A company that runs a chain of table-service restaurants needs a food delivery robot: a self-driving tray carrier that takes dishes from the pass to the tables, so that waiters stay with the guests. Staff load it and choose the table at the machine. Guests and waiters lift dishes out from either side.

It works indoors on tile and carpet, which may be wet, in aisles 700 mm wide among chairs, children and glass doors. The ceilings already carry infrared-reflecting position labels, which it must use. A spilt bowl of soup mustn't reach its electrics. Anyone near it must be able to stop it, even when its software hangs. If its supply fails it mustn't run away down a ramp, and staff must be able to push it aside.

The company keeps its own technicians. In the restaurant, with hand keys, they must be able to change the battery, a worn castor or a broken screen.

The maker assembles small service machines from sheet metal and plastics. It has no welders, and its moulder's tools open one way, with two slides at most.

| Need | Target |
|---|---|
| Yearly volume | 1,000 |
| Dishes | three trays, 10 kg each, 30 kg in all |
| Room on every tray | a 240 mm plate, 140 mm clear above it |
| Speed, fully loaded | 1 m/s |
| Floors, fully loaded | ramps of 5 degrees, sills of 10 mm |
| Turning | on the spot, within a 600 mm circle |
| Height | 1,350 mm at most |
| Own mass | 60 kg at most |
| Shift on one charge | 10 h |
| Emergency stop, full load, level floor | 0.8 m at most from top speed, also on wet tile |
| Stability, fully loaded | doesn't tip over on a 10 degree slope, facing any way |

## Design

**What ramp and load ask of the drive**

At the mass limit the loaded robot weighs 90 kg. Climbing 5 degrees while gaining 0.5 m/s² takes 90 × (0.86 + 0.5) = 122 N, and rolling adds about 18 N. On two wheels of 85 mm radius that is 140 × 0.085 / 2 = 6.0 N m each. I buy hub servo motors with solid tyres, rated at 7 N m and 18 N m peak. At 135 rpm they reach 1.2 m/s. An in-line geared motor some 150 mm long would do the same work. But from the tyre's inner face, 177 mm out, it would reach to 27 mm from the middle, where the 100 mm wide battery lies, and it adds a gear that wears.

**Turning within its own outline**

The wheels stand on the body's centreline, 400 mm apart, with a castor at each corner. The farthest point then turns at about 267 mm, a circle of 534 mm. With the wheels 150 mm farther back, two castors would do, but the nose would sweep 2 × (266 + 150) = 832 mm.

**Six wheels on an uneven floor**

Rigid drive wheels would hang in the air at a sill. With the front castors up on 10 mm, the wheel axis rises by 10 × 175 / 314 = 5.6 mm. So each motor sits in an aluminium arm that swings 5.9 degrees each way, 10 mm at the wheel.

A spring on an oil shock presses the arm down. Compressed by 24 mm at 3.37 N/mm it gives 81 N, which the levers turn into about 102 N at the tyre. The weight of motor and arm makes that about 135 N. The castors carry the rest of the load.

The pivot lies 100 mm ahead of the wheel and 68 mm above the floor, so thrust presses the tyre down by 0.68 of itself. At 80 kg a steady climb takes 84 N, which needs a grip of 84 / (270 + 57) = 0.26. Braking unloads the tyres in the same way, so they slip before the robot noses over.

A split clamp presses on the axle's flat and takes the motor's torque. The arm turns on a 12 mm pin in polymer bushes. Dowels in the base plate set track and toe.

**Trays open to both sides**

Dishes leave from left and right, so the supports stand fore and aft and join at the top: a loop. A single mast at the back would carry two trays of 100 N at 0.2 m, 40 N m, and every start would set them nodding. In the loop, brackets hold both ends of each upper tray.

The uprights are aluminium box tube, 20 × 40 × 2 mm, gripped by two steel cheeks at the neck. A sideways push of 100 N at the top puts 50 N × 680 mm on each, under 20 MPa even at the highest bolt hole of the neck. Aluminium up here keeps the weight low.

The upper trays are 398 × 384 mm, with a 6 mm aluminium plate bonded in. The lowest sits in the loop's narrow end and is only 284 × 268 mm. It lifts off four posts for cleaning.

**Plates and posts carry the load**

Four lines of hexagon posts join a 5 mm steel base plate, a 4 mm deck and a 5 mm waist plate. The upper trays' loads run down the uprights into the neck's cheeks, on which the lowest tray stands, and then through waist plate and posts; the plastic skins carry none. The castors stand in raised brackets, so the base plate lies 38 mm above the floor with the 4.5 kg battery on it.

**Soup above, electrics below**

The loop's lining covers the skins' edges with a flange, so spills drip off outside. What gets in lands on the waist plate. A foam gasket seals its rim against the skirt, and a pipe of 13 mm bore drains it under the base. Leads pass this plate only through two sealed, keyed connectors.

**Seeing, touching and stopping**

A laser scanner looks out through the 10 mm gap under the skirt. Ultrasonic sensors find glass, two depth cameras watch for table edges and people, and a camera in the crown reads the ceiling labels.

The bumper moves 8 mm on two guides against 10 to 17 N and opens two switches. Pushed right in, it reaches 258 mm ahead of the axis and the sensor head 257 mm. A slight lean of the loop uses up that 1 mm, so which of them then meets a wall first is to be tested; if it is the head, that must move back. As the robot takes 0.6 m to stop from full speed, its speed near people is to be worked out from the force allowed on them.

The stop button stands on the crown and acts on the servo driver by wire. The driver brakes at 1.2 m/s²: 1.2² / (2 × 1.2) = 0.6 m. Its effort is held to 100 N, as I estimate that 120 N lifts the rear castors. A timer then drops the contactor, and a brake board loads the motor windings, as it also does when the supply fails. A latching release button opens that circuit so that staff can push the robot, against about 16 N on the level.

**Power and leads**

The 48 V, 15 Ah pack holds 720 Wh. At an average of 52 W it lasts 13.8 hours. Its 39 cells of 5 Ah, 21.7 mm across and 70 mm long, lie crosswise, eight by five, in 174 × 109 mm of the case's 180 × 120 mm; the fortieth place is left to the sockets. At 70 g each the cells weigh 2.7 kg, which leaves 1.8 kg of the pack's 4.5 kg for the case and the protection board. The motor leads have slack at the arms. The screen's leads climb beside the rear upright, the upper cameras' beside the front one.

**Making a thousand a year**

Laser-cut and bent sheet needs no press tools at this volume, and bolts and dowels replace welds. Each bend has an inside radius equal to the sheet's thickness. Covers are injection moulded in ABS, mostly 3 mm thick, with draft. Both collar halves come from one tool with changeable inserts, and so do both halves of the lining, with a slide at each end for the sensor slots. Holes that face across the tool's opening are drilled in jigs. The skirt narrows all the way up, so it can be vacuum formed. Arms are milled; pivot pins and the bumper's rods and bushes are turned, and the bushes' rectangular bores broached.

**Building up, and opening again**

The base gets its castors, bench-built drives, battery straps and posts. Then come the wired deck, waist plate, skirt, loop frame, collar, skins, lining and trays. What a technician needs goes on last: hoods, battery and base covers.

Two outside screws free a base cover and open the castors. Two more free the battery's gate, and the pack slides out. The crown camera's ring and two screws release the rear hood, and with it the way to the screen.

**The check**

- Dishes: met for the two upper trays; even with all 100 N on one bracket, its weakest section sees 100 × 16 / 19.4 mm³ = 82 MPa. The lowest tray stands on posts only 60 × 84 mm apart, so 10 kg at its edge is to be tested, once the sockets' walls are worked out for its 100 N × (142 − 30) mm = 11.2 N m.
- Room: met; at the lowest tray 268 mm across and 159 mm clear.
- Speed: met on tile, 1.2 m/s against 1. On carpet the drag, and with it the run time, is to be measured.
- Ramp: met on a dry floor, with 5.3 N m a wheel at 80 kg. In a 10 mm hollow the tyre load falls to about 80 N and the grip needed rises to about 0.37. On a wet ramp, at 0.3, that is missed, and speeding up slips even without a hollow.
- Sill: to be tested dry. From rest, 10 mm takes about 254 N and a grip of 0.57. On wet tile, at 0.3, it is missed. Harder springs must bring the grip needed on the ramp, climbing or held nose down, under 0.3, and larger castor wheels and a run-up must carry it over wet sills, as from rest the drive wheels alone need tan 28° = 0.53 at a 10 mm edge. Springs and castors are to be worked out together with the braking limit and the 10 degree slope, as harder springs lift castors sooner in both, and larger castors need wider wells and must stand nearer the middle.
- Turning: met, 534 of 600 mm; a 700 mm aisle leaves 83 mm a side.
- Height: met, 1,203 of 1,350 mm.
- Mass: met by estimate, about 50 of 60 kg; not yet weighed.
- Shift: met by estimate, 13.8 h with a new pack and 720 × 0.8 / 52 = 11 h with one that has lost a fifth of its capacity. A 12 Ah pack would fall short once it had lost more than a tenth. With a fifth lost, 10 h allow 720 × 0.8 / 10 = 58 W, so the brakes named below may draw no more than 5 W on average. Their draw and the 52 W are still to be measured.
- Stop: 0.6 m dry and about 0.7 m at a grip of 0.3; to be tested. Down a loaded 5 degree ramp it would take more than 1 m from full speed, a price of the limited braking. So the navigation computer must slow it to 0.5 m/s before each ramp on its map, which the model doesn't show yet: at (100 + 16 − 68) / 80 = 0.6 m/s² it then stops in about 0.2 m dry. At a grip of 0.3 the tyres hold only 0.3 × (270 − 0.68 × 67) = 67 N, about the slope's pull, so on a wet ramp this stop needs the harder springs too, and is to be tested.
- Stability: to be tested. With the loaded centre of mass about 484 mm up and the front castor wheels 139 mm ahead, a rigid body tips at 16 degrees. The springs take about 4, which leaves 12. Sideways two castors lift first and it leans on a sprung tyre; I estimate that it goes over at 17.
- Hung software: the button works by wire, without the computers. With the driver itself hung the stop is missed: 1.2 s × 1.2 m/s = 1.4 m pass before the timer acts. A monitor must drop the contactor as soon as the wheels don't slow.
- Ceiling labels: reading them is to be tested.
- Spills: to be tested. Soup running down the skirt drips onto the light ring at the scanner's gap, so the skirt needs a drip edge outside the ring.
- Supply failure: missed. There is no holding brake, so on 5 degrees I expect it to creep at up to 0.2 m/s. Each hub motor must get a spring-applied brake with a hand release, to be tested; at 90 kg it has to hold 77 × 0.085 / 2 = 3.3 N m, but to keep within 100 N it may brake with no more than 100 × 0.085 / 2 = 4.2 N m. Whether one that stays between the two fits the wheel is to be checked, and its coil draws on the battery. It must replace the windings' load, as from full speed the two together would brake with 77 + 77 = 154 N and lift the rear castors.
- Repairs on site: met for battery, rear castors and screen. The front cover hangs on the leads of its sensors and bumper switches; whether they let it be laid aside, to reach the front castors, is to be tested; if not, they need plugs at the cover. The deck's electronics are a workshop job, because the one-piece skirt comes off only after the loop.
- Yearly volume: the processes suit 1,000.

The model that follows doesn't have the harder springs, the larger castors, the brakes, the monitor, the skirt's drip edge and the slowing before ramps yet. All of them must be in and tested before I release it.

design.py (build123d, millimetres) builds the pieces and their assembly, and ends with product, the parts list, where each made piece names the folder of its shop programs. Its other words: bodies: what moves as one, the first standing still; joins: how the copies of a body hold; joints: a tree, each at 0 in the pose drawn; stops: copies that meet at the end of a range; loops: pins that close a linkage; followers: pushed along until they touch; rolls: how it runs on the floor; springs: their two ends; cables: drawn only; order: each copy with the way it comes from, and how far; show: about six seconds of the product at work; along: threaded on before the wire is fixed; carries: the load of its use; yearly: how many are made in a year; spec: the ratings, loads, sizes and flows of such a product; drives: what moves each axis; tools: tool points with their payload. Part 1 of 4:

FILE: design.py
"""Restaurant delivery robot: three trays in an upright loop, on two sprung hub motors and four casters.

The front is -x, the screen faces +x, and the wheels' axis is y. Covers are modelled facing +x.
"""

import math
from functools import cache

from build123d import *


# ---------------------------------------------------------------- outer shape: profiles are (radius, height)
WALL, SEAM, BOND, DRAFT, BEVEL = 3, 0.6, 0.1, 0.7, 8
LAP, LAP_PLAY, DRIP_EDGE = 6, 0.3, 2.5  # where two covers of the loop meet, the back of one wall runs on behind the face of the other
BASE_PROFILE = ((241, 24), (249, 66), (252, 112), (253, 160), (251, 200))
COVER_BOTTOM, COVER_TOP = 34, 193
HUB_CAP_Z, HUB_CAP_R, WHEEL_RING_R, WHEEL_RING_BORE_R, ARCH_R, CAP_WALL = 108, 54, 73, 45, 76, 2.5
REFLECTOR_ANGLE, REFLECTOR_W, REFLECTOR_H, REFLECTOR_T, REFLECTOR_SINK = 42, 86, 16, 2, 1.4
SONAR_ANGLES, SONAR_Z, SONAR_PITCH, SONAR_D = (-42, 0, 42), 172, 24, 10
STAY_ANGLE, STAY_SCREW_Z = 70.5, 104  # the screws beside the wheel rings
BUMPER_PROFILE = ((246, 56), (254, 64), (262, 74), (259, 84), (254, 94), (254, 105), (255, 116), (260, 126), (266, 137), (261, 146), (251, 156))
BUMPER_WINDOW_Z, BUMPER_WINDOW_X, BUMPER_GAP, BUMPER_TRAVEL = (61, 152), 93, 1.5, 8  # pushed right in, it is still the foremost part
RING_R, RING_TOP_R, RING_TOP, RING_INNER_R, RING_BORE_R, RING_WALL = 251, 247, 210, 230, 214, 2.5
SKIRT_PROFILE = ((252, 200), (247, 219), (238, 248), (213, 311), (190, 364), (171, 406))
SKIRT_BOTTOM, SKIRT_TOP, SKIRT_EDGE_R, SKIRT_BORE_R = 220, 395, 6, 146
COLLAR_PROFILE = ((177, 390), (165, 450))
BUTTON_ANGLE, BUTTON_Z, BUTTON_D = -83, 420, 16
RELEASE_ANGLE = -BUTTON_ANGLE  # the button that frees the wheels
STOP_BUTTON_ANGLE, STOP_BUTTON_Z = -39, 1173  # on the crown of the front hood, in reach from every side
COLLAR_WINDOW_Z, COLLAR_LENS, COLLAR_OVAL, COLLAR_OVAL_Y, PANE_T = 419, (26, 30), (62, 28), 58, 1.8
LOOP_PROFILE = ((156, 432), (167, 443), (191, 472), (216, 517), (238, 585), (250, 690), (253, 820), (251, 940), (241, 1045), (225, 1100), (196, 1145), (156, 1175), (100, 1192), (16, 1200))
LOOP_SIDE = ((206, 446), (180, 462), (149, 486), (132, 527), (126, 600))  # half width, height
LOOP_BOTTOM, LOOP_TOP = 443, 1200
FRONT_HEM, REAR_HEM = (1060, 0), (1032, 52)  # a hood's lower edge, and the drop of the panel under the screen
PANEL_ANGLE, PANEL_R, PANEL_TAPER = 21, 22, 3
OPENING_X, OPENING_Z, OPENING_STRAIGHT, OPENING_FULLNESS = 203, (488, 1167), (700, 950), (2.9, 2.635)
SCREEN_TILT, SCREEN_CENTRE, BEZEL, BEZEL_R, SCREEN_ACTIVE = 38, (195, 0, 1133), (200, 126), 10, (154, 86)
POD_SECTIONS = (((242, 1060), (120, 1190), 214, 44), ((214, 1016), (70, 1185), 224, 70))  # lower edge, upper edge, width, corner
MICROPHONE_Y, MICROPHONE_Z, MICROPHONE_D = 44, 1065, 5
HEAD_SECTIONS = ((210, 1046, 204, 112, 26), (230, 1046, 191, 108, 23), (245, 1048, 176, 100, 20), (255, 1064, 152, 62, 14))  # x, height, width, depth, corner
HEAD_WINDOW, HEAD_WINDOW_T, HEAD_APERTURE, HEAD_NOTCH, HEAD_NOTCH_Z = (142, 52), 2, (96, 36), (146, 64), 1045
HEAD_HOLE_Y, HEAD_HOLE_Z, HEAD_HOLE_D = (-33, 0, 33), 1014, 8
CEILING_RING, CEILING_WINDOW_D, CEILING_NOTCH_D = (60, 3), 48, 50
TRAY_Z, TRAY_X, TRAY_END_Y, TRAY_SIDE_Y, TRAY_CORNER, TRAY_PLATE_T = (694, 928), 199, 105, 192, 12, 6
LOW_TRAY_Z, LOW_TRAY_R, LOW_TRAY_Y, LOW_TRAY_CORNER, LOW_TRAY_H, PEDESTAL_R, MAT_T = 526, 142, 134, 40, 6, 70, 1
STRIP_Z, STRIP, STRIP_SCREW_Y = (732, 965), (142, 8, 6), 45
TRAY_BRACKET_Y, LINER_SCREW_Z = 84, (732, 884, 962)
LINER_HOLE, LINER_HOOD_HOLE, LINER_SPACER_HOLE = 4.2, 5.2, 9  # room for the scatter of the liner's shrinkage
UPSTAND_R, UPSTAND_TOP, UPSTAND_SLOPE, PEDESTAL_FOOT, LINER_LUG_Y = 66, 505, 3, 13, 42  # the liner's rim under the low tray
TRAY_POST, TRAY_POST_PLAY, SOCKET_WALL = (10, 6.3, 32), 0.4, 1.8  # the low tray lifts off four posts

# ---------------------------------------------------------------- fixings
CLEAR = {3: 3.4, 4: 4.5, 5: 5.5, 6: 6.6, 8: 9}
PILOT, BOSS_D, INSERT_L, RIB_T, RIB_DROP = 3.4, 8.4, 8, 1.8, 24
CORNER_R, ROOT_R, LEDGE_ROOT_R = 1.5, 1.25, 0.8  # the mouldings' inside corners: between walls, at bosses, ribs and rims, and at the collar's ledges and forks
GATE_POCKET, BEZEL_GATE_Y = (9, 0.7), 57  # room behind the bezel for the stub of the hood's gate
HEAD_GATE_Y, HEAD_GATE_D = 60, 6  # the head's sprue is drilled out, so that its window lies flat
FLOW_LEADER = (200, 3.7)  # width and wall of a band that lets the tall skins fill from their lower edges
LUG_W, LUG_DRAFT, LUG_RELIEF, LUG_RIBS, GATE_PAD = 16, 0.55, 0.3, (6, 1), 12
STANDOFF_HOLE, STANDOFF_H, STANDOFF_SHORT, STANDOFF_TALL, STANDOFF_M4_D, CLINCH_HOLE, EAR = 4.2, 8, 6, 20, 7.1, 6.4, (14, 2)
PILLAR_D, PILLAR_R, PILLAR_THREAD, PILLAR_DRILLED, PILLAR_HOLE, SPIGOT, SPIGOT_PLAY = 10, 158, 11, 15, 11, (5, 6), 0.6
FORK_BARB, FORK_ARM, LEDGE_Y, LEDGE_T = 0.7, 5.3, 150, 2  # the collar's forks and ledges
SKIRT_SCREW_R, SKIRT_SCREW_COUNT = 154, 6
WAIST_GASKET_T, DRAIN_AT, DRAIN_D, DRAIN_WALL, DRAIN_FOOT, DRAIN_HOLE = 4.5, (-100, -76), 16, 1.5, 30, 18
SOCKET_D, SOCKET_L, SOCKET_FLANGE, SOCKET_NUT, COUPLING, PLUG_H = 32, 16, (40, 3), (36, 5), (28, 14), 30  # the waist's sealed connectors
GASKET_T, GASKET_SEAT = 1.6, 1
BUSHING_HOLE, BUSHING_BORE, BUSHING_BARB = 28, 24, 0.5

# ---------------------------------------------------------------- chassis
PLATE_Z, PLATE_T, PLATE_R = 38, 5, 232
DECK_Z, DECK_T, DECK_R, DECK_Y = 184, 4, 236, 222
WAIST_T, WAIST_R = 5, 166
POST_AF, POST_X, POST_Y, POST_THREAD, POST_DRILLED = 17, 78, 88, 21, 26
LOW_LUG_R, LOW_LUG_ANGLES, TOP_LUG_R, TOP_LUG_ANGLES, WAIST_LUG_ANGLES = 220, (-60, 0, 60), 221, (-55, 0, 55), (-45, 45)
LIGHT_T, MEDIUM_T, HEAVY_T = 2, 3, 4  # sheet; each is bent to an inside radius of its thickness
TYRE_R, TYRE_W, RIM_R, TRACK, WHEEL_WELL = 85, 45, 62, 400, (86, 170)
AXLE_D, AXLE_PLAY, AXLE_FLAT, AXLE_END, AXLE_COLLAR, HUB_BEARING, HUB_BEARING_Z = 17, 0.1, 7.5, 80, (22, 11), (17, 35, 10), (-25, 8)
ARM_REACH, ARM_RISE, ARM_KNEE, ARM_W, ARM_Y, ARM_BOSS_R, ARM_TOP, ARM_SWING = 100, 17, 58, 32, 144, 14, 34, (-5.9, 5.9)
CLAMP_GAP, CLAMP_SCREWS, CLAMP_L, CLAMP_T, CLAMP_THREAD, CLAMP_DRILLED, KEY_HOLE = 0.5, (30, 16), 46, 10, 16, 20, 7
PIN_D, PIN_PLAY, PIN_THREAD, CHAMFER, BUSH_D, BUSH_L, BUSH_FLANGE, BUSH_FLANGE_D, BUSH_PRESS, END_PLAY = 12, 0.04, 10, 0.5, 14, 10, 1, 20, 0.06, 0.4
ARM_EYE, FORK_R, FORK_W, FORK_DEPTH, FORK_HOLE = (152, 32), 9, 12.4, 25, 6.2
SHOCK_L, SHOCK_ANGLE, SHOCK_EYE, SHOCK_BODY, SHOCK_ROD_D, SHOCK_NUT_Z, SHOCK_NUT_D = 100, 42, (13, 12), (20, 55), 8, (11, 21), 32
SHOCK_BORE, SHOCK_TOP_EYE, SHOCK_BUSH, SLEEVE_SHOULDER_D = 6.1, (16, 10), (10, 12, 5, 18), 14  # the bush's bore, outside, length and flange
SHOCK_SPRING = dict(wire=2.5, outer=28, active_coils=7, free_length=76, fitted_length=52)
BUFFER_X, BUFFER_D, BUFFER_H = 37, 20, 20
CHEEK_T, CHEEK_FOOT, CHEEK_SCREW_X, CHEEK_SCREW_Y, CHEEK_DOWEL_X, DOWEL, DOWEL_HOLE = 5, 28, (-51, -81), 19, (-40, -92), (4, 10), 4.1
CHEEK_OUTLINE = ((-100, 30), (-100, 57), (-111, 62), (-111, 80), (-36, 177), (-11, 177), (-11, 156), (-32, 118), (-32, 30))
CASTER_X, CASTER_Y, CASTER_H, CASTER_R, CASTER_W, CASTER_TRAIL, CASTER_PLATE, CASTER_HOLES = 157, 116, 68, 25, 18, 18, (50, 5), 38
CASTER_WELL_R, CASTER_FEET, CASTER_BRACKET = 45, (118, 15), ((68, 15), (40, 15), (27, 26))  # half length and half width at the foot, the waist and the top
BATTERY, BATTERY_X, BATTERY_PLAY, BATTERY_PAD, PAD_SQUEEZE, STRAP_X, STRAP_W, STRAP_FOOT, STOP_W, STOP_H = (180, 100, 120), 15, 0.5, (56, 16, 5), 1.5, 45, 22, 20, 60, 25
BATTERY_GATE_W, BATTERY_GATE_H, BATTERY_GATE_END, BATTERY_GATE_SCREW, FUSE_X, FUSE_HOLDER, FUSE_HOLES = 64, 30, 214, (174, 22), 145, (22, 30, 26), 40
SPEAKER_AT, SPEAKER_HOLES, DOCK_X, DOCK_HOLES = (-140, 30), 41, -195, 42
MAIN_SWITCH_X, MAIN_SWITCH, MAIN_SWITCH_FLANGE, MAIN_SWITCH_HOLES = 196, (21, 36, 35), (27, 54), 46
GUIDE_PLATE_X, GUIDE_Y, GUIDE_Z, GUIDE_HOLES, GUIDE_L, SWITCH_Y, SWITCH_HOLES, SWITCH_REACH = 212, 50, 104, 24, 24, 80, 22, 10
GUIDE_EAR_Y, GUIDE_EAR_GAP, GUIDE_WINDOW = (26, 62), 0.5, (44, 76)  # in a collision the ears bear on the base plate and the deck
GUIDE_PLATE_OUTLINE = (
    (GUIDE_EAR_Y[0], 46), (GUIDE_EAR_Y[0], PLATE_Z), (GUIDE_EAR_Y[1], PLATE_Z), (GUIDE_EAR_Y[1], 74), (92, 84),
    (92, 124), (GUIDE_EAR_Y[1], 160), (GUIDE_EAR_Y[1], DECK_Z + DECK_T), (GUIDE_EAR_Y[0], DECK_Z + DECK_T), (GUIDE_EAR_Y[0], 158),
)
GUIDE_PLATE_SCREWS = ((-37, 163), (37, 163), (0, 52))
GUIDE_D, GUIDE_FLANGE, GUIDE_BORE, SWITCH_BORE = 15, (32, 5), (8.6, 8.1), 16
ROD_D, ROD_PLAY, ROD_COLLAR_D, ROD_TAIL, CLIP_GROOVE, BUMPER_BOSS_D = 8, 0.1, 10, 4, (6, 0.75), 13
BUMPER_SPRING = dict(wire=0.8, outer=12.6, active_coils=5, free_length=32, fitted_length=21)
CAP_BRACKET_Y, CAP_BRACKET_W, CAP_SCREW_X, CAP_FOOT_Y = 234, 70, 25, 205
STAY_R, STAY_W, STAY_END, STAY_FOOT_R = 248.3, 14, 6, (210, 226)

# ---------------------------------------------------------------- on the deck
SCANNER_X, SCANNER_D, SCANNER_HOLES, SCANNER_EARS = -165, 74, 40, ((0, 46), (0, -46), (46, 0))
COMPUTER_X, COMPUTER, COMPUTER_HOLES = -10, (130, 120, 42), (100, 132)
DRIVER_X, DRIVER, DRIVER_HOLES = 152, (88, 150, 32), (50, 138)
IMU_X, IMU_HOLES, CONTACTOR_AT, CONTACTOR_HOLES = 80, 34, (132, -122), 48
RESISTOR_AT, RESISTOR, RESISTOR_HOLES = (148, 104), (50, 16, 16), (40, 22)
POWER_BOARD_AT, POWER_BOARD, CONTROL_BOARD_AT, CONTROL_BOARD, BOARD_T, BOARD_MARGIN = (0, -148), (160, 80), (0, 148), (110, 72), 1.6, 5
POWER_PLUGS = dict(
    battery=(62, 20), drives=(62, -20), computer=(-72, 18), control=(-72, 2), loop=(-72, -14), button=(-54, 34),
    link=(-60, -34), contactor=(-46, -34), brake=(-30, -34), precharge=(42, -33),
)
BRAKE_BOARD_AT, BRAKE_BOARD, BRAKE_PLUGS = (88, 136), (60, 76), dict(left=(-10, -22), right=(7, -22), release=(22, -6), link=(0, 32))
CONTROL_PLUGS = dict(
    supply=(-36, -29), computer=(-20, -29), driver=(-2, -29), link=(20, -29), stop=(36, -29),
    bumper=(-32, 29), sonar1=(-12, 29), sonar2=(4, 29), sonar3=(20, 29), light=(36, 29),
)
COMPUTER_SOCKETS, COMPUTER_SOCKET_Z = (-40, -20, 0, 20, 40), 20
DRIVER_PLUGS, DRIVER_PLUG_X = dict(left=-49, supply=-24, resistor=0, bus=24, right=49), -32
CONTACTOR, CONTACTOR_STUDS, BATTERY_SOCKET_Y, BATTERY_SOCKET_Z, BATTERY_GRIP_Z = (36, 32, 40), 20, 16, 95, 65
DECK_WINDOWS, DECK_WINDOW = ((-150, -118), (-150, 118)), 56
DECK_BUSHINGS, WAIST_SOCKETS = ((88, -44), (88, 44), (-112, 52)), ((0, -104), (0, 104))

# ---------------------------------------------------------------- frame of the loop
UPRIGHT, UPRIGHT_BEND_R, UPRIGHT_FOOT, UPRIGHT_TOP, UPRIGHT_BOLT_ANGLES, UPRIGHT_BOLT_X, ACCESS_D = (20, 40, 2, 2.5), 175, (3, 460), 1030, (25, 50), 22, 11
UPRIGHT_DOWEL_ANGLES = (2, 43)
NECK_FOOT, NECK_FOOT_X, NECK_SCREW_X, NECK_SCREW_Y, NECK_TOP, NECK_TOP_X, TRAY_POST_PITCH = 66, 112, (-100, -65, 65, 100), 52, 481, 45, (60, 84)
NECK_OUTLINE = ((NECK_FOOT_X, 380), (NECK_FOOT_X, 440), (138, 461), (198, 519), (181, 536), (112, 484), (70, 468))
LEG_PLATE_W, LEG_PLATE_Z, LEG_SCREW_Z, LEG_WINDOWS = 188, (650, 977), (690, 810, 935), ((805, 120), (912, 60))
PRONG_Z, PRONG_ANGLE, PRONG_OFFSET, PRONG_END, PRONG_W, LOW_STRIP_Z = 610, 24, 16, 552, 28, 565
SKIN_BOSS_Y, SKIN_BOSS_Z = 60, (680, 953)
BRIDGE_DEPTH, BRIDGE_Z, BRIDGE_FOOT, BRIDGE_W, BRIDGE_TOP_W, BRIDGE_EAR, BRIDGE_SCREW_Z = 30, 1173, 984, 140, 100, (198, 100), (996, 1018)
HOOD_SCREW_Y, HOOD_SPACER, HEAD_SCREW_Y, HEAD_SCREW_Z = 90, (7.1, 5.1, 6), 62, 1024
DISPLAY, DISPLAY_HOLES, INTERFACE, INTERFACE_HOLES = (165, 100, 10), (176, 72), (110, 64), (100, 54)
DEPTH_CAMERA, CAMERA_HOLES, HEAD_CAMERA_Z, WAIST_CAMERA_X, CAMERA_SCREW_DROP, HEAD_CAMERA_HOLES, CEILING_HOLES = (90, 30, 26), 56, 1058, 124, 10, 100, 50
WIDE_CAMERA, PROJECTOR = (140, 28, 22), (16, 12)
INTERFACE_SOCKETS, STRIP_LEAD_Y, STRIP_LEAD_HOLE, LANE_X = range(-39, 40, 13), 26, 6, 220
CABLE_CLIP, CABLE_CLIP_Y, CABLE_CLIP_Z = (20, 8, 15), 42, (710, 873)
TRAY_BRACKET_W, TRAY_BRACKET_LEG, TRAY_BRACKET_HOLE, TRAY_SPACER_D, TRAY_SPACER_L = 20, 24, 16, 7.1, 5

# ---------------------------------------------------------------- sizes that follow from those
UP, DOWN, BACK, AHEAD, LEFT, RIGHT = (0, 0, 1), (0, 0, -1), (1, 0, 0), (-1, 0, 0), (0, -1, 0), (0, 1, 0)
SIDES = (-1, 1)
ON_FLOOR = (Align.CENTER, Align.CENTER, Align.MIN)
HANGING = (Align.CENTER, Align.CENTER, Align.MAX)
REAR, FRONT = Location(), Rot(0, 0, 180)
ENDS = (REAR, FRONT)


def sin(degrees):
    return math.sin(math.radians(degrees))


def cos(degrees):
    return math.cos(math.radians(degrees))


def tan(degrees):
    return math.tan(math.radians(degrees))


def grid(width, depth, x=0, y=0):
    """The four corners of a rectangle about (x, y)."""
    return [(x + i * width / 2, y + j * depth / 2) for i in SIDES for j in SIDES]


def polar(radius, angle):
    return radius * cos(angle), radius * sin(angle)


def at(point, axis=UP, across=None):
    """A place with its z along the axis."""
    return Plane(origin=point, z_dir=axis, x_dir=across).location


def plan(places):
    return [(p.position.X, p.position.Y) for p in places]


LIP = (WALL - LAP_PLAY) / 2
PLATE_TOP, DECK_TOP = PLATE_Z + PLATE_T, DECK_Z + DECK_T
WAIST_Z = SKIRT_TOP - WALL - STANDOFF_H  # the skirt lies on standoffs, which leave its gasket 3 mm
WAIST_TOP = WAIST_Z + WAIST_T
LOWER_POST_L, UPPER_POST_L = DECK_Z - PLATE_TOP, WAIST_Z - DECK_TOP
POSTS = grid(2 * POST_X, 2 * POST_Y)
LOW_LUGS = [polar(LOW_LUG_R, a) for a in LOW_LUG_ANGLES]
TOP_LUGS = [polar(TOP_LUG_R, a) for a in TOP_LUG_ANGLES]
WAIST_LUGS = [polar(PILLAR_R, a) for a in WAIST_LUG_ANGLES]
ALL_LOW_LUGS, ALL_TOP_LUGS, ALL_WAIST_LUGS = ([(s * x, y) for s in SIDES for x, y in lugs] for lugs in (LOW_LUGS, TOP_LUGS, WAIST_LUGS))
RING_FOOT = DECK_Z + STANDOFF_H
SEAM_PILLARS = [(0, s * PILLAR_R) for s in SIDES]
PILLARS, PILLAR_L = ALL_WAIST_LUGS + SEAM_PILLARS, LOOP_BOTTOM - WAIST_TOP
SKIRT_SCREWS = [polar(SKIRT_SCREW_R, 360 * k / SKIRT_SCREW_COUNT) for k in range(SKIRT_SCREW_COUNT)]
STAYS = [end * Rot(0, 0, s * STAY_ANGLE) for end in ENDS for s in SIDES]
STAY_FEET = plan(stay * Pos(r, 0) for stay in STAYS for r in STAY_FOOT_R)

PIN_L = ARM_W + 2 * BUSH_FLANGE + END_PLAY
# The arms trail. Thrust presses the tyres down, by 0.68 of itself, so that their grip grows with the load, the slope and the sill.
# Braking unloads them, so that they slip before the robot noses over.
PIVOT = (-ARM_REACH, TYRE_R - ARM_RISE)
FORK_EYE = (PIVOT[0] + ARM_EYE[0], PIVOT[1] + ARM_EYE[1])
SHOCK_TOP = (FORK_EYE[0] - SHOCK_L * cos(SHOCK_ANGLE), FORK_EYE[1] + SHOCK_L * sin(SHOCK_ANGLE))
SHOCK_WAY = (cos(SHOCK_ANGLE), 0, -sin(SHOCK_ANGLE))
SHOCK_STROKE = sorted((Vector(PIVOT) + (Vector(FORK_EYE) - Vector(PIVOT)).rotate(Axis.Z, angle) - Vector(SHOCK_TOP)).length - SHOCK_L for angle in ARM_SWING)
SHOCK_SEAT = SHOCK_NUT_Z[1] + SHOCK_SPRING["fitted_length"]
SHOCK_BUFFER = round(SHOCK_SEAT - SHOCK_BODY[1] + SHOCK_STROKE[0], 1)
SLEEVE_L, SLEEVE_JOURNAL_L = PIN_L / 2, (SHOCK_TOP_EYE[1] + END_PLAY) / 2 + BUSH_FLANGE
CLAMP_FACE = ARM_RISE - AXLE_FLAT + CLAMP_GAP  # over the pivot
CHEEK_Y = (ARM_Y - PIN_L / 2, ARM_Y + PIN_L / 2 + CHEEK_T)  # outer faces of the inner and the outer cheek
CHEEK_DOWELS = [(x, s * (CHEEK_Y[0] - CHEEK_SCREW_Y)) for s in SIDES for x in CHEEK_DOWEL_X]  # in the inner cheeks; they set each wheel's track and toe
CASTERS = grid(2 * CASTER_X, 2 * CASTER_Y)
CASTER_PLACES = [Pos(x, y) * Rot(0, 0, math.degrees(math.atan2(y, x)) + 90) for x, y in CASTERS]
CASTER_FOOT_HOLES = plan(place * Pos(p) for place in CASTER_PLACES for p in grid(*CASTER_FEET))
BATTERY_FRONT, BATTERY_BACK = (BATTERY_X + s * BATTERY[0] / 2 for s in SIDES)
STRAP_Y = (BATTERY[1] + LIGHT_T) / 2 + 2 * BATTERY_PLAY
STRAP_SCREW_Y = STRAP_Y + STRAP_FOOT * 0.6
STRAP_SCREWS = grid(2 * STRAP_X, 2 * STRAP_SCREW_Y)
STOP_SCREWS = [(STRAP_FOOT * 0.65, s * STOP_W / 3) for s in SIDES]
STOP_PLACE = Pos(BATTERY_FRONT - BATTERY_PAD[2] + PAD_SQUEEZE, 0, PLATE_TOP) * FRONT
BATTERY_GATE_SCREWS = [(BATTERY_GATE_SCREW[0], s * BATTERY_GATE_SCREW[1]) for s in SIDES]
BUMPER_BOSS_X = GUIDE_PLATE_X + BUMPER_SPRING["fitted_length"]
ROD_COLLAR_L = BUMPER_SPRING["fitted_length"] - BUMPER_TRAVEL
ROD_GROOVE_Z = BUMPER_SPRING["fitted_length"] + HEAVY_T + GUIDE_L
ROD_L = ROD_GROOVE_Z + ROD_TAIL
GUIDE_PLANE = Plane.YZ.offset(-GUIDE_PLATE_X)
GUIDE_SCREWS = [(s * GUIDE_Y, GUIDE_Z + k * GUIDE_HOLES / 2) for s in SIDES for k in SIDES]
SWITCH_SCREWS = [(s * SWITCH_Y, GUIDE_Z + k * SWITCH_HOLES / 2) for s in SIDES for k in SIDES]
BOARD_Z = DECK_Z + STANDOFF_H
POWER_HOLES, CONTROL_HOLES, BRAKE_HOLES = (grid(w - 2 * BOARD_MARGIN, d - 2 * BOARD_MARGIN) for w, d in (POWER_BOARD, CONTROL_BOARD, BRAKE_BOARD))
BOARD_SCREWS = [(x + u, y + v) for (x, y), holes in ((POWER_BOARD_AT, POWER_HOLES), (CONTROL_BOARD_AT, CONTROL_HOLES), (BRAKE_BOARD_AT, BRAKE_HOLES)) for u, v in holes]
DECK_M4 = [*grid(*COMPUTER_HOLES, COMPUTER_X), *grid(*DRIVER_HOLES, DRIVER_X), *[(CONTACTOR_AT[0] + s * CONTACTOR_HOLES / 2, CONTACTOR_AT[1]) for s in SIDES]]
IMU_SCREWS = [(IMU_X, s * IMU_HOLES / 2) for s in SIDES]
RESISTOR_EARS = [(s * RESISTOR_HOLES[0] / 2, s * RESISTOR_HOLES[1] / 2) for s in SIDES]
RESISTOR_SCREWS = [(RESISTOR_AT[0] + x, RESISTOR_AT[1] + y) for x, y in RESISTOR_EARS]
SCANNER_PLATE_SCREWS = [(SCANNER_X + x, y) for x, y in SCANNER_EARS]
SPEAKERS = [(SPEAKER_AT[0], s * SPEAKER_AT[1]) for s in SIDES]
SPEAKER_SCREWS = [p for x, y in SPEAKERS for p in grid(SPEAKER_HOLES, SPEAKER_HOLES, x, y)]
MAIN_SWITCH_SCREWS, DOCK_SCREWS, FUSE_SCREWS = ([(x, s * pitch / 2) for s in SIDES] for x, pitch in ((MAIN_SWITCH_X, MAIN_SWITCH_HOLES), (DOCK_X, DOCK_HOLES), (FUSE_X, FUSE_HOLES)))

LEG_X = OPENING_X + WALL + BOND + LEG_PLATE_W / 2 * tan(DRAFT)  # inner face of the leg plate, behind the liner
UPRIGHT_X = LEG_X + HEAVY_T
UPRIGHT_CENTRE = (UPRIGHT_X + UPRIGHT[0] / 2 - UPRIGHT_BEND_R, UPRIGHT_FOOT[1] + UPRIGHT_BEND_R)
UPRIGHT_BOLTS, UPRIGHT_DOWELS = (
    [(UPRIGHT_CENTRE[0] + UPRIGHT_BEND_R * sin(a), UPRIGHT_CENTRE[1] - UPRIGHT_BEND_R * cos(a)) for a in angles] for angles in (UPRIGHT_BOLT_ANGLES, UPRIGHT_DOWEL_ANGLES)
)
UPRIGHT_BOLTS.insert(0, (UPRIGHT_BOLT_X, UPRIGHT_FOOT[1]))
NECK_Y = UPRIGHT[1] / 2
TRAY_POSTS = grid(*TRAY_POST_PITCH)
LINER_LUGS, LINER_LUG_Z = [(0, s * LINER_LUG_Y) for s in SIDES], NECK_TOP - HEAVY_T + STANDOFF_H
CEILING_CAMERA_Z = BRIDGE_Z + STANDOFF_SHORT
HEAD_CAMERA_EARS = [(s * HEAD_CAMERA_HOLES / 2, -CAMERA_SCREW_DROP) for s in SIDES]
SCREEN = Plane(origin=SCREEN_CENTRE, x_dir=RIGHT, z_dir=(cos(SCREEN_TILT), 0, sin(SCREEN_TILT)))
BRIDGE_SLOPE = SCREEN.offset(-BRIDGE_DEPTH - MEDIUM_T)  # underside of the bridge behind the screen
STRIP_PLANES = [Plane((LEG_X - PRONG_OFFSET, 0, LOW_STRIP_Z), RIGHT, BACK), *[Plane((LEG_X, 0, z), RIGHT, BACK) for z in STRIP_Z]]
TRAY_H = WALL + TRAY_PLATE_T
TRAY_BRACKET_X = LEG_X - TRAY_SPACER_L
TRAY_SCREWS = grid(2 * (TRAY_BRACKET_X - TRAY_BRACKET_HOLE), 2 * TRAY_BRACKET_Y)
TRAY_BOLTS = [(s * TRAY_BRACKET_Y, z - TRAY_H - TRAY_BRACKET_HOLE) for z in TRAY_Z for s in SIDES]
HEAD_SCREWS = [(s * HEAD_SCREW_Y, HEAD_SCREW_Z) for s in SIDES]
SKIN_BOSSES = [(s * SKIN_BOSS_Y, z) for z in SKIN_BOSS_Z for s in SIDES]
CAMERA_BRACKET_SCREWS = [(-WAIST_CAMERA_X + STRAP_FOOT * 0.65, s * 8) for s in SIDES]


def on_slope(x=None, z=None):
    """The point (x, z) of the bridge's middle plane behind the screen."""
    middle = BRIDGE_SLOPE.offset(MEDIUM_T / 2).origin
    return (x, middle.Z - (x - middle.X) / tan(SCREEN_TILT)) if z is None else (middle.X - (z - middle.Z) * tan(SCREEN_TILT), z)


def both_ways(half):
    """A symmetric line from its +x half."""
    return [*half, *[(-u, v) for u, v in reversed(half)]]


# Middle lines of the bent pieces.
CASTER_BRACKET_LINE = both_ways([(CASTER_BRACKET[0][0], PLATE_TOP + MEDIUM_T / 2), (CASTER_WELL_R + MEDIUM_T / 2, PLATE_TOP + MEDIUM_T / 2), (CASTER_WELL_R + MEDIUM_T / 2, CASTER_H + MEDIUM_T / 2)])
CHEEK_LINE = [(CHEEK_FOOT, PLATE_TOP + CHEEK_T / 2), (CHEEK_T / 2, PLATE_TOP + CHEEK_T / 2), (CHEEK_T / 2, DECK_Z)]
STRAP_LINE = both_ways([(STRAP_Y + STRAP_FOOT, PLATE_TOP + LIGHT_T / 2), (STRAP_Y, PLATE_TOP + LIGHT_T / 2), (STRAP_Y, PLATE_TOP + BATTERY[2] + BATTERY_PLAY + LIGHT_T / 2)])
STOP_LINE = [(STRAP_FOOT, LIGHT_T / 2), (LIGHT_T / 2, LIGHT_T / 2), (LIGHT_T / 2, STOP_H)]
BATTERY_GATE_LINE = [(BATTERY_GATE_END, PLATE_TOP + MEDIUM_T / 2), (BATTERY_BACK + MEDIUM_T / 2, PLATE_TOP + MEDIUM_T / 2), (BATTERY_BACK + MEDIUM_T / 2, PLATE_TOP + BATTERY_GATE_H)]
CAP_BRACKET_LINE = [(-CAP_FOOT_Y + 8, DECK_TOP + MEDIUM_T / 2), (-CAP_BRACKET_Y + MEDIUM_T / 2, DECK_TOP + MEDIUM_T / 2), (-CAP_BRACKET_Y + MEDIUM_T / 2, HUB_CAP_Z - 12)]
STAY_LINE = [(STAY_FOOT_R[0] - STAY_END, DECK_Z - MEDIUM_T / 2), (STAY_R - MEDIUM_T / 2, DECK_Z - MEDIUM_T / 2), (STAY_R - MEDIUM_T / 2, STAY_SCREW_Z - STAY_END)]
CAMERA_BRACKET_LINE = [(STRAP_FOOT, LIGHT_T / 2), (LIGHT_T / 2, LIGHT_T / 2), (LIGHT_T / 2, COLLAR_WINDOW_Z - WAIST_TOP)]
NECK_LINE = [(NECK_FOOT, WAIST_TOP + HEAVY_T / 2), (NECK_Y + HEAVY_T / 2, WAIST_TOP + HEAVY_T / 2), (NECK_Y + HEAVY_T / 2, PRONG_Z)]
SEAT_LINE = [(NECK_Y + HEAVY_T / 2, LOOP_BOTTOM), (NECK_Y + HEAVY_T / 2, NECK_TOP - HEAVY_T / 2), (NECK_SCREW_Y + 4, NECK_TOP - HEAVY_T / 2)]
LEG_LINE = [(LEG_X + HEAVY_T / 2 - offset, z) for offset, z in ((0, LEG_PLATE_Z[1]), (0, PRONG_Z), (PRONG_OFFSET, PRONG_Z - PRONG_OFFSET / tan(PRONG_ANGLE)), (PRONG_OFFSET, PRONG_END))]
BRIDGE_LINE = both_ways([(UPRIGHT_X - MEDIUM_T / 2, BRIDGE_FOOT), on_slope(x=UPRIGHT_X - MEDIUM_T / 2), on_slope(z=BRIDGE_Z + MEDIUM_T / 2)])
TRAY_BRACKET_LINE = [(-TRAY_BRACKET_LEG, -MEDIUM_T / 2), (-MEDIUM_T / 2, -MEDIUM_T / 2), (-MEDIUM_T / 2, -TRAY_BRACKET_LEG)]


# ================================================================ bodies that the covers are cut from
@cache
def inside(profile, inset, tangents=None):
    """Points of a smooth profile, moved inward by inset."""
    curve, steps = Edge.make_spline([Vector(*p) for p in profile], tangents and [Vector(*t).normalized() for t in tangents], scale=False), 5 * len(profile)
    ways = [(curve @ (k / steps), curve % (k / steps)) for k in range(steps + 1)]
    return [(p.X - inset * t.Y, p.Y + inset * t.X) for p, t in ways]


def radius_at(points, z):
    for (r0, z0), (r1, z1) in zip(points, points[1:]):
        if z <= z1:
            return r0 + (r1 - r0) * max(z - z0, 0) / (z1 - z0)
    return points[-1][0]


def spun(points):
    """The solid of revolution inside a curve of (radius, height)."""
    with BuildPart() as body:
        with BuildSketch(Plane.YZ):
            with BuildLine():
                Spline(points) if len(points) > 2 else Line(points)
                Polyline(points[-1], (0, points[-1][1]), (0, points[0][1]), points[0])
            make_face()
        revolve(axis=Axis.Z)
    return body.part


def lathed(*profile):
    """The solid of revolution of a half section of (radius, z)."""
    with BuildPart() as body:
        with BuildSketch(Plane.XZ):
            Polygon(*profile, align=None)
        revolve(axis=Axis.Z)
    return body.part


def block(x, y, z):
    """A box between two values on each axis."""
    return Solid.make_box(x[1] - x[0], y[1] - y[0], z[1] - z[0], Plane((x[0], y[0], z[0])))


FAR = (-400, 400)


@cache
def base_body(inset):
    return spun(inside(BASE_PROFILE, inset))


@cache
def bumper_body(inset):
    return spun(inside(BUMPER_PROFILE, inset))


@cache
def collar_body(inset):
    points = inside(COLLAR_PROFILE, inset)
    return spun([points[0], points[-1]])


@cache
def skirt_body(inset):
    with BuildPart() as body:
        add(spun(inside(SKIRT_PROFILE, inset)))
        split(bisect_by=Plane.XY.offset(SKIRT_TOP - inset), keep=Keep.BOTTOM)
        fillet(body.edges().group_by(Axis.Z)[-1], SKIRT_EDGE_R - inset)
    return body.part


def loop_profile(inset):
    return inside(LOOP_PROFILE, inset, ((1, 1), (-30, 1)))


def loop_side(inset):
    return inside(LOOP_SIDE, inset, ((-5, 3), (0, 1)))


@cache
def loop_body(inset):
    """The loop's outside is an egg about the robot's axis."""
    return spun(loop_profile(inset))


@cache
def loop_slab(inset):
    """What lies between the loop's two rims."""
    side = loop_side(inset)
    with BuildPart() as body:
        with BuildSketch(Plane.YZ):
            with BuildLine():
                Spline(side)
                Polyline(side[-1], (side[-1][0], LOOP_TOP + 60), (0, LOOP_TOP + 60), (0, SKIRT_TOP), (side[0][0], SKIRT_TOP), side[0])
            make_face()
            mirror(about=Plane.YZ)
        extrude(amount=FAR[1], both=True)
    return body.part


def opening_arch(end, grow, steps=28):
    """The lower (0) or upper (1) arch of the loop's opening, from +x to -x: points (x, z)."""
    power, spring, rise, points = OPENING_FULLNESS[end], OPENING_STRAIGHT[end], OPENING_Z[end] - OPENING_STRAIGHT[end], []
    for k in range(steps + 1):
        c, s = cos(180 * k / steps), abs(sin(180 * k / steps))
        reach = (abs(c) ** power + s**power) ** (-1 / power)
        normal = Vector(math.copysign(abs(c) ** (power - 1), c) / OPENING_X, s ** (power - 1) / rise).normalized()
        points.append((OPENING_X * reach * c + grow * normal.X, spring + rise * reach * s + grow * normal.Y))
    return points


@cache
def opening_body(grow, draft=DRAFT, depths=(-10, 220)):
    """The opening through the loop's -y half; it widens outward by the draft."""
    with BuildPart() as body:
        for depth in depths:
            low, high = (opening_arch(end, grow + depth * tan(draft)) for end in (0, 1))
            with BuildSketch(Plane.XZ.offset(depth)):
                with BuildLine():
                    Spline(high, tangents=((0, 1), (0, -1)))
                    Line(high[-1], low[-1])
                    Spline(low[::-1], tangents=((0, -1), (0, 1)))
                    Line(low[0], high[0])
                make_face()
        loft(ruled=True)
    return body.part


@cache
def rim_prism():
    """The outline of the liner's flange, along y. It covers the edges of skins and hoods, so that what is spilt drips off outside them."""
    egg, side, middle, points = loop_profile(0), loop_side(WALL), sum(OPENING_Z) / 2, []
    for angle in range(-90, 270, 4):
        near, far = 0, 420
        for _ in range(20):
            x, z = polar((near + far) / 2, angle)
            if math.hypot(x, radius_at(side, middle + z)) < radius_at(egg, middle + z):
                near = (near + far) / 2
            else:
                far = (near + far) / 2
        points.append((x, middle + z))
    with BuildPart() as body:
        with BuildSketch(Plane.XZ.offset(-LAP)):
            with BuildLine():
                Spline(points, periodic=True)
            make_face()
        extrude(amount=210, dir=LEFT)
    return body.part


@cache
def pod_body(inset):
    """The egg with the screen's pod on it."""
    facet = SCREEN.offset(-WALL - inset)
    with BuildPart() as pod:
        with BuildSketch(facet.offset(0.5)):
            RectangleRounded(BEZEL[0] + 2 * (WALL - inset), BEZEL[1] + 2 * (WALL - inset * 0.5), BEZEL_R + WALL - inset)
        for (x0, z0), (x1, z1), width, corner in POD_SECTIONS:
            with BuildSketch(Plane(((x0 + x1) / 2, 0, (z0 + z1) / 2), RIGHT, (z1 - z0, 0, x0 - x1)).offset(-inset)):
                RectangleRounded(width - 2 * inset, math.hypot(x1 - x0, z1 - z0) - inset, corner - inset)
        loft()
    with BuildPart() as body:
        add(loop_body(inset))
        add(pod.part)
        if inset == 0:
            fillet(body.edges(Select.NEW), CORNER_R)
        split(bisect_by=facet, keep=Keep.BOTTOM)
        if inset == WALL:
            fillet(body.faces().filter_by(facet).edges(), CORNER_R)
    return body.part


@cache
def head_body(inset):
    with BuildPart() as body:
        for x, z, width, depth, corner in HEAD_SECTIONS:
            with BuildSketch(Plane((x - inset, 0, z), RIGHT, BACK)):
                RectangleRounded(width - inset, depth - inset, corner - inset / 2)
        loft()
    return body.part


# ================================================================ features that several pieces share
def bosses(plane, points, within, hole=PILOT, outside=BOSS_D, straight=0, length=60):
    """Drafted screw bosses from their seats on a plane up to a wall; an insert's seat is straight."""
    with BuildPart() as one:
        with BuildSketch(Plane.XZ):
            narrowing = (length - straight) * tan(DRAFT) * 0.8
            Polygon((hole / 2, 0), (outside / 2, 0), (outside / 2 + length * tan(DRAFT), length), (hole / 2 - narrowing, length), *[(hole / 2, straight)] * bool(straight), align=None)
        revolve(axis=Axis.Z)
    return [one.part.moved(plane.location * Pos(p)) & within for p in points]


def rooted(features):
    """Adds bosses to the moulding that is being built, and rounds their roots; the floors of their holes take half that radius."""
    add(features)
    corners = edges(Select.NEW).sort_by(SortBy.LENGTH)
    fillet(corners[len(features):], ROOT_R)
    fillet([edges().sort_by_distance(floor @ 0.5)[0] for floor in corners[:len(features)]], ROOT_R / 2)


def lugs(points, z, within, ribs=(), width=LUG_W, rib_pitch=LUG_RIBS[0]):
    """Drafted lugs that run from a cover's wall inward, along x. Where one lies on a plate, below (0) or above (1), two level ribs make its seat."""
    length, half = 70, width / 2
    low, high = LUG_RELIEF * (0 in ribs), WALL - LUG_RELIEF * (1 in ribs)
    with BuildPart() as lug:
        for x in (-half, length):
            with BuildSketch(Plane((x, 0, (low + high) / 2), RIGHT, BACK)):
                Rectangle(width + 2 * x * tan(2 * DRAFT), high - low + 2 * x * tan(LUG_DRAFT))
        loft()
        for face in ribs:
            with Locations(*[(-CLEAR[4], s * rib_pitch / 2, face * WALL / 2) for s in SIDES]):
                Box(length, LUG_RIBS[1], WALL / 2, align=(Align.MIN, Align.CENTER, Align.MIN))
    return [lug.part.moved(Pos(x, y, z)) & within for x, y in points]


def forks(points, z, within, peg, ribs=()):
    """Lugs that slide round pegs as their cover goes on along x"""
    half = peg / 2 + SPIGOT_PLAY
    with BuildPart() as slots:
        with BuildSketch(Plane.XY.offset(z - 1)):
            with Locations(*points):
                Circle(half)
                Polygon((0, -half), (0, half), (-LUG_W, half + 2), (-LUG_W, -half - 2), align=None)
        extrude(amount=2 * WALL)
    return [fork - slots.part for fork in lugs(points, z, within, ribs, 2 * (half + FORK_ARM), 2 * half + FORK_ARM)]


def band(profile, low, high, bevel=BEVEL):
    """What lies between two heights; across a wall with this profile its edges are bevelled, which drafts them all round."""
    inner, rise = [radius_at(inside(profile, WALL), z) for z in (low, high)], 2 * WALL * tan(bevel)
    return lathed(
        (0, low), (inner[0] - 0.3, low), (inner[0] + 2 * WALL, low + rise), (FAR[1], low + rise),
        (FAR[1], high - rise), (inner[1] + 2 * WALL, high - rise), (inner[1] - 0.3, high), (0, high),
    )


def half_wall(body, profile, low, high):
    """The +x half of a round wall; its edges stay square where the mould's gate meets them."""
    with BuildPart() as wall:
        add(body(0))
        add(body(WALL), mode=Mode.SUBTRACT)
        add(band(profile, low, high) + block((0, FAR[1]), (-GATE_PAD / 2, GATE_PAD / 2), (low, high)), mode=Mode.INTERSECT)
        split(bisect_by=Plane.YZ.offset(SEAM / 2))
    return wall.part


def hole(point, along, d, depth, **more):
    """A hole that is drilled in a jig."""
    return dict(at=tuple(point), along=tuple(along), d=d, depth=depth, **more)


def button_hole(place):
    return hole(place.position, -Plane(place).z_dir, BUTTON_D + 0.2, 10)


def drills(holes):
    """The room that such holes take."""
    tools = []
    for h in holes:
        r, mouth = h["d"] / 2, h.get("countersink", 0) / 2
        side = [(mouth + 1, -1), (r, mouth - r)] if mouth else [(r, -2)]
        tools.append(at(h["at"], h["along"]) * Rot(0, 0, 40) * lathed((0, side[0][1]), *side, (r, h["depth"]), (0, h["depth"])))
    return tools


def drilled(blank, holes):
    with BuildPart() as piece:
        add(blank)
        add(drills(holes), mode=Mode.SUBTRACT)
    return piece.part


def pierce(points, d):
    """Round holes in the sketch that is being drawn."""
    with Locations(*points):
        Circle(d / 2, mode=Mode.SUBTRACT)


# ================================================================ covers of the base
def wheel_arch():
    with BuildPart() as arch:
        with BuildSketch(Plane.XZ):
            with Locations((0, HUB_CAP_Z / 2)):
                SlotCenterToCenter(HUB_CAP_Z, 2 * ARCH_R, rotation=90)
        extrude(amount=FAR[1], both=True)
    return arch.part


def reflector_wedge(play):
    """A reflector's outline about +x; its ends flare, so that its seat leaves the cover's mould."""
    r, half, flare = radius_at(inside(BASE_PROFILE, 0), COVER_BOTTOM), REFLECTOR_W / 2 - play, tan(REFLECTOR_ANGLE + 3)
    x = math.sqrt(r**2 - (REFLECTOR_W / 2) ** 2)
    with BuildPart() as wedge:
        with BuildSketch(Plane.XY.offset(COVER_BOTTOM - 5)):
            Polygon((x - 8, -half + 8 * flare), (x + 16, -half - 16 * flare), (x + 16, half + 16 * flare), (x - 8, half - 8 * flare), align=None)
        extrude(amount=REFLECTOR_H + 5 - play)
    return wedge.part


@cache
def base_shell():
    """Half of the base's wall. Its forks slide under the base plate and onto the deck, so that only its two outside screws hold it on."""
    seats = [reflector_wedge(0).moved(Rot(0, 0, s * REFLECTOR_ANGLE)) - base_body(REFLECTOR_SINK) for s in SIDES]
    with BuildPart() as shell:
        add(half_wall(base_body, BASE_PROFILE, COVER_BOTTOM, COVER_TOP))
        add([wheel_arch(), *seats], mode=Mode.SUBTRACT)
        add(forks(LOW_LUGS, PLATE_Z - WALL, base_body(WALL - 1), DOWEL[0], [1]) + forks(TOP_LUGS, DECK_TOP, base_body(WALL - 1), STANDOFF_M4_D, [0]))
    return shell.part


def bumper_window():
    return split(band(BASE_PROFILE, *BUMPER_WINDOW_Z, -BEVEL), Plane.YZ.offset(BUMPER_WINDOW_X), mode=Mode.PRIVATE)


@cache
def front_cover_blank():
    with BuildPart() as cover:
        add(base_shell())
        add(bumper_window(), mode=Mode.SUBTRACT)
        add(bosses(Plane.YZ.offset(GUIDE_PLATE_X), GUIDE_PLATE_SCREWS, base_body(WALL - 1)))
    return cover.part


SONAR_R = radius_at(inside(BASE_PROFILE, 0), SONAR_Z)
SONAR_PLACES = [Rot(0, 0, a) * at((SONAR_R, 0, SONAR_Z), BACK, RIGHT) for a in SONAR_ANGLES]

STAY_SCREWS = [stay * at((radius_at(inside(BASE_PROFILE, 0), STAY_SCREW_Z + CLEAR[4] - 1), 0, STAY_SCREW_Z), BACK, RIGHT) for stay in STAYS]
COVER_HOLES = [hole(place.position, -Plane(place).z_dir, CLEAR[5], WALL + 3) for place in STAY_SCREWS[:2]]
SONAR_HOLES = [hole((place * Pos(s * SONAR_PITCH / 2, 0)).position, -Plane(place).z_dir, SONAR_D, 8) for place in SONAR_PLACES for s in SIDES]


def make_rear_cover():
    return drilled(base_shell(), COVER_HOLES)


def make_front_cover():
    return drilled(front_cover_blank(), COVER_HOLES + SONAR_HOLES)


def make_reflector():
    with BuildPart() as reflector:
        add(reflector_wedge(0.3))
        add(base_body(REFLECTOR_SINK - BOND - REFLECTOR_T), mode=Mode.INTERSECT)
        add(base_body(REFLECTOR_SINK - BOND), mode=Mode.SUBTRACT)
        split(bisect_by=Plane.XY.offset(COVER_BOTTOM))
    return reflector.part


BUMPER_END_X = BUMPER_WINDOW_X + BUMPER_TRAVEL + BUMPER_GAP


def make_bumper():
    within = bumper_body(WALL / 2)
    with BuildPart() as bumper:
        add(bumper_body(0))
        add(bumper_body(WALL), mode=Mode.SUBTRACT)
        add(block((BUMPER_END_X, FAR[1]), FAR, (BUMPER_WINDOW_Z[0] + BUMPER_GAP, BUMPER_WINDOW_Z[1] - BUMPER_GAP)), mode=Mode.INTERSECT)
        rooted(bosses(Plane.YZ.offset(BUMPER_BOSS_X), [(s * GUIDE_Y, GUIDE_Z) for s in SIDES], within, 6, BUMPER_BOSS_D, INSERT_L))
        rooted(bosses(Plane.YZ.offset(GUIDE_PLATE_X + SWITCH_REACH), [(s * SWITCH_Y, GUIDE_Z) for s in SIDES], within))  # these press the switches
    return bumper.part


def make_wheel_ring():
    with BuildPart() as ring:
        with BuildSketch(Plane.XZ):
            with Locations((0, HUB_CAP_Z)):
                Circle(WHEEL_RING_R)
                Circle(WHEEL_RING_BORE_R, mode=Mode.SUBTRACT)
        extrude(amount=FAR[1])
        add(base_body(CAP_WALL + BOND), mode=Mode.INTERSECT)
        add(base_body(2 * CAP_WALL + BOND), mode=Mode.SUBTRACT)
    return ring.part


def make_hub_cap():
    with BuildPart() as cap:
        with BuildSketch(Plane.XZ):
            with Locations((0, HUB_CAP_Z)):
                Circle(HUB_CAP_R)
        extrude(amount=FAR[1])
        add(base_body(0), mode=Mode.INTERSECT)
        add(base_body(CAP_WALL), mode=Mode.SUBTRACT)
        add(bosses(Plane.XZ.offset(CAP_BRACKET_Y), [(s * CAP_SCREW_X, HUB_CAP_Z) for s in SIDES], base_body(CAP_WALL / 2)))
    return cap.part


RING_SLANT = 0.6  # draft of the inner wall, over its height


def make_light_ring():
    foot, lean = COVER_TOP + SEAM, (RING_R - RING_TOP_R) * RING_WALL / (RING_TOP - COVER_TOP)
    with BuildPart() as ring:
        with BuildSketch(Plane.XZ) as section:
            Polygon(
                (RING_R, foot), (RING_TOP_R, RING_TOP), (RING_INNER_R + RING_SLANT - RING_WALL, RING_TOP), (RING_INNER_R - RING_WALL, RING_FOOT + RING_WALL),
                (RING_BORE_R, RING_FOOT + RING_WALL), (RING_BORE_R, RING_FOOT), (RING_INNER_R, RING_FOOT), (RING_INNER_R + RING_SLANT, RING_TOP - RING_WALL),
                (RING_TOP_R + lean - RING_WALL, RING_TOP - RING_WALL), (RING_R - RING_WALL, foot), align=None,
            )
            fillet(section.vertices().group_by(Axis.Y)[-2], CORNER_R)
            fillet(section.vertices().group_by(Axis.Y)[-1], RING_WALL)
            fillet(section.vertices().sort_by_distance((RING_INNER_R - RING_WALL, RING_FOOT + RING_WALL))[0], CORNER_R)
            fillet(section.vertices().sort_by_distance((RING_INNER_R, RING_FOOT))[0], CORNER_R + RING_WALL)
        revolve(axis=Axis.Z)
        with Locations(*[(x, y, RING_FOOT) for x, y in ALL_TOP_LUGS]):
            Cylinder(CLEAR[5] / 2, RING_WALL, align=ON_FLOOR, mode=Mode.SUBTRACT)  # wide, for the scatter of the shrinkage
    return ring.part


def make_skirt():
    """The laser scanner looks out under its edge. It is screwed down on the waist plate's gasket, and lifts off once the loop is off."""
    with BuildPart() as skirt:
        add(skirt_body(0))
        add(skirt_body(WALL), mode=Mode.SUBTRACT)
        split(bisect_by=Plane.XY.offset(SKIRT_BOTTOM))
        with BuildSketch(Plane.XY.offset(SKIRT_TOP)):
            Circle(SKIRT_BORE_R)
            with Locations(*SKIRT_SCREWS):
                Circle(CLEAR[4] / 2)
            with Locations(*PILLARS):
                Circle(PILLAR_HOLE / 2)
        extrude(amount=-2 * WALL, mode=Mode.SUBTRACT)
    return skirt.part


# ================================================================ collar
def collar_forks():
    """Each snaps over a pillar; the seat in its slot is drilled."""
    half = PILLAR_D / 2 - FORK_BARB
    side = [(-12, half + 2.5), (-5, half), (30, half - 35 * tan(DRAFT))]
    with BuildPart() as slots:
        with BuildSketch(Plane.XY.offset(SKIRT_TOP - 1)):
            with Locations(*WAIST_LUGS):
                Polygon(*[(x, -y) for x, y in side], *reversed(side), align=None)
        extrude(amount=2 * WALL)
        add(collar_body(WALL + 1), mode=Mode.INTERSECT)
    return [fork - slots.part for fork in lugs(WAIST_LUGS, SKIRT_TOP, collar_body(WALL - 0.3), [0], 2 * (half + FORK_ARM), PILLAR_D + FORK_ARM)]


def collar_ledges():
    """They stiffen the collar's ends above and below a button, and bear on the pillar at the seam."""
    with BuildPart() as ledges:
        for s in SIDES:
            for z in (SKIRT_TOP + 3, LOOP_BOTTOM - 4):
                for x in (SEAM / 2, 100):
                    with BuildSketch(Plane((x, s * WAIST_R, z), RIGHT, BACK)):
                        Rectangle(2 * (WAIST_R - LEDGE_Y + x * tan(2 * DRAFT)), LEDGE_T + 2 * x * tan(LUG_DRAFT))
                loft()
        add(collar_body(WALL - 0.3), mode=Mode.INTERSECT)
    return ledges.part


@cache
def collar_shell():
    with BuildPart() as shell:
        add(half_wall(collar_body, COLLAR_PROFILE, SKIRT_TOP, LOOP_BOTTOM - SEAM))
        add([*collar_forks(), collar_ledges()])
        fillet([root for root in shell.edges(Select.NEW) if root.length > LUG_W and root.center().Z > SKIRT_TOP + 1], LEDGE_ROOT_R)
        with Locations(*[(x, y, SKIRT_TOP) for x, y in SEAM_PILLARS]):
            Cylinder(PILLAR_D / 2 + 0.3, PILLAR_L, align=ON_FLOOR, mode=Mode.SUBTRACT)
    return shell.part


def collar_openings(play):
    with BuildPart() as openings:
        with BuildSketch(Plane((0, 0, COLLAR_WINDOW_Z), RIGHT, BACK)):
            RectangleRounded(COLLAR_LENS[0] - 2 * play, COLLAR_LENS[1] - 2 * play, 7 - play)
            with Locations((-COLLAR_OVAL_Y, 0), (COLLAR_OVAL_Y, 0)):
                SlotOverall(COLLAR_OVAL[0] - 2 * play, COLLAR_OVAL[1] - 2 * play)
        extrude(amount=FAR[1])
    return openings.part


@cache
def front_collar_blank():
    with BuildPart() as collar:
        add(collar_shell())
        add(collar_openings(0), mode=Mode.SUBTRACT)
    return collar.part


COLLAR_LEAN = (COLLAR_PROFILE[1][1] - COLLAR_PROFILE[0][1], 0, COLLAR_PROFILE[0][0] - COLLAR_PROFILE[1][0])
POWER_BUTTON, RELEASE_BUTTON = (Rot(0, 0, angle) * at((radius_at(COLLAR_PROFILE, BUTTON_Z), 0, BUTTON_Z), COLLAR_LEAN, RIGHT) for angle in (BUTTON_ANGLE, RELEASE_ANGLE))
COLLAR_HOLES = [hole((x, y, SKIRT_TOP), UP, PILLAR_D + 0.2, WALL + 5) for x, y in WAIST_LUGS]
BUTTON_HOLES = [button_hole(POWER_BUTTON), button_hole(RELEASE_BUTTON)]


def make_front_collar():
    return drilled(front_collar_blank(), COLLAR_HOLES)


def make_rear_collar():
    return drilled(collar_shell(), COLLAR_HOLES + BUTTON_HOLES)


def make_collar_window():
    pads = (collar_openings(0.3) & collar_body(WALL / 3)) - collar_body(WALL + PANE_T / 2)
    pockets = collar_openings(PANE_T) & collar_body(WALL / 3 + PANE_T)
    with BuildPart() as window:
        with BuildSketch(Plane((0, 0, COLLAR_WINDOW_Z), RIGHT, BACK)):
            RectangleRounded(2 * COLLAR_OVAL_Y + COLLAR_OVAL[0] + 10, COLLAR_LENS[1] + 6, 8)
        extrude(amount=FAR[1])
        add(collar_body(WALL + BOND), mode=Mode.INTERSECT)
        add(collar_body(WALL + BOND + PANE_T), mode=Mode.SUBTRACT)
        add(pads)
        add(pockets, mode=Mode.SUBTRACT)
    return window.part


# ================================================================ skins of the loop
def loop_panel(body, bottom, top, start=SEAM / 2):
    """The wall of the loop's +x half between two heights; its rims end under the liner's flanges."""
    with BuildPart() as panel:
        add(body(0))
        add(body(WALL), mode=Mode.SUBTRACT)
        add(block((start, FAR[1]), FAR, (bottom, top)), mode=Mode.INTERSECT)
        add(loop_slab(WALL + SEAM), mode=Mode.INTERSECT)
    return panel.part


def over_lip(zone):
    """The face of the loop's wall in a zone; without it a lip is left."""
    return zone - loop_body(WALL - LIP)


def rebate(zone):
    """The back of the loop's wall in a zone: the room for a neighbour's lip."""
    return zone & loop_body(LIP)


def head_notch():
    """The head's camera and bosses pass through the front skin and hood here"""
    with BuildPart() as notch:
        with BuildSketch(Plane((OPENING_X - 20, 0, HEAD_NOTCH_Z), RIGHT, BACK)) as outline:
            Rectangle(*HEAD_NOTCH)
            chamfer(outline.vertices(), 4)
        extrude(amount=100)
    return notch.part


def ceiling_notch():
    return Solid.make_cylinder(CEILING_NOTCH_D / 2, 60, Plane((0, 0, BRIDGE_Z)))


def hood_zone(hem, grow):
    """All that lies over a hood's lower edge, grown outward; the panel's sides are square to the wall."""
    z, drop = hem
    with BuildPart() as zone:
        if drop:
            for x in (OPENING_X / 2, FAR[1]):
                with BuildSketch(Plane((x, 0, z - grow), RIGHT, BACK)) as panel:
                    Trapezoid(2 * (x * tan(PANEL_ANGLE) + grow), drop, 90 - PANEL_TAPER, rotation=180, align=(Align.CENTER, Align.MIN))
                    fillet(panel.vertices().group_by(Axis.Y)[0], PANEL_R + grow)
            loft(ruled=True)
        add(block(FAR, FAR, (z - grow, z + FAR[1])))
    return zone.part
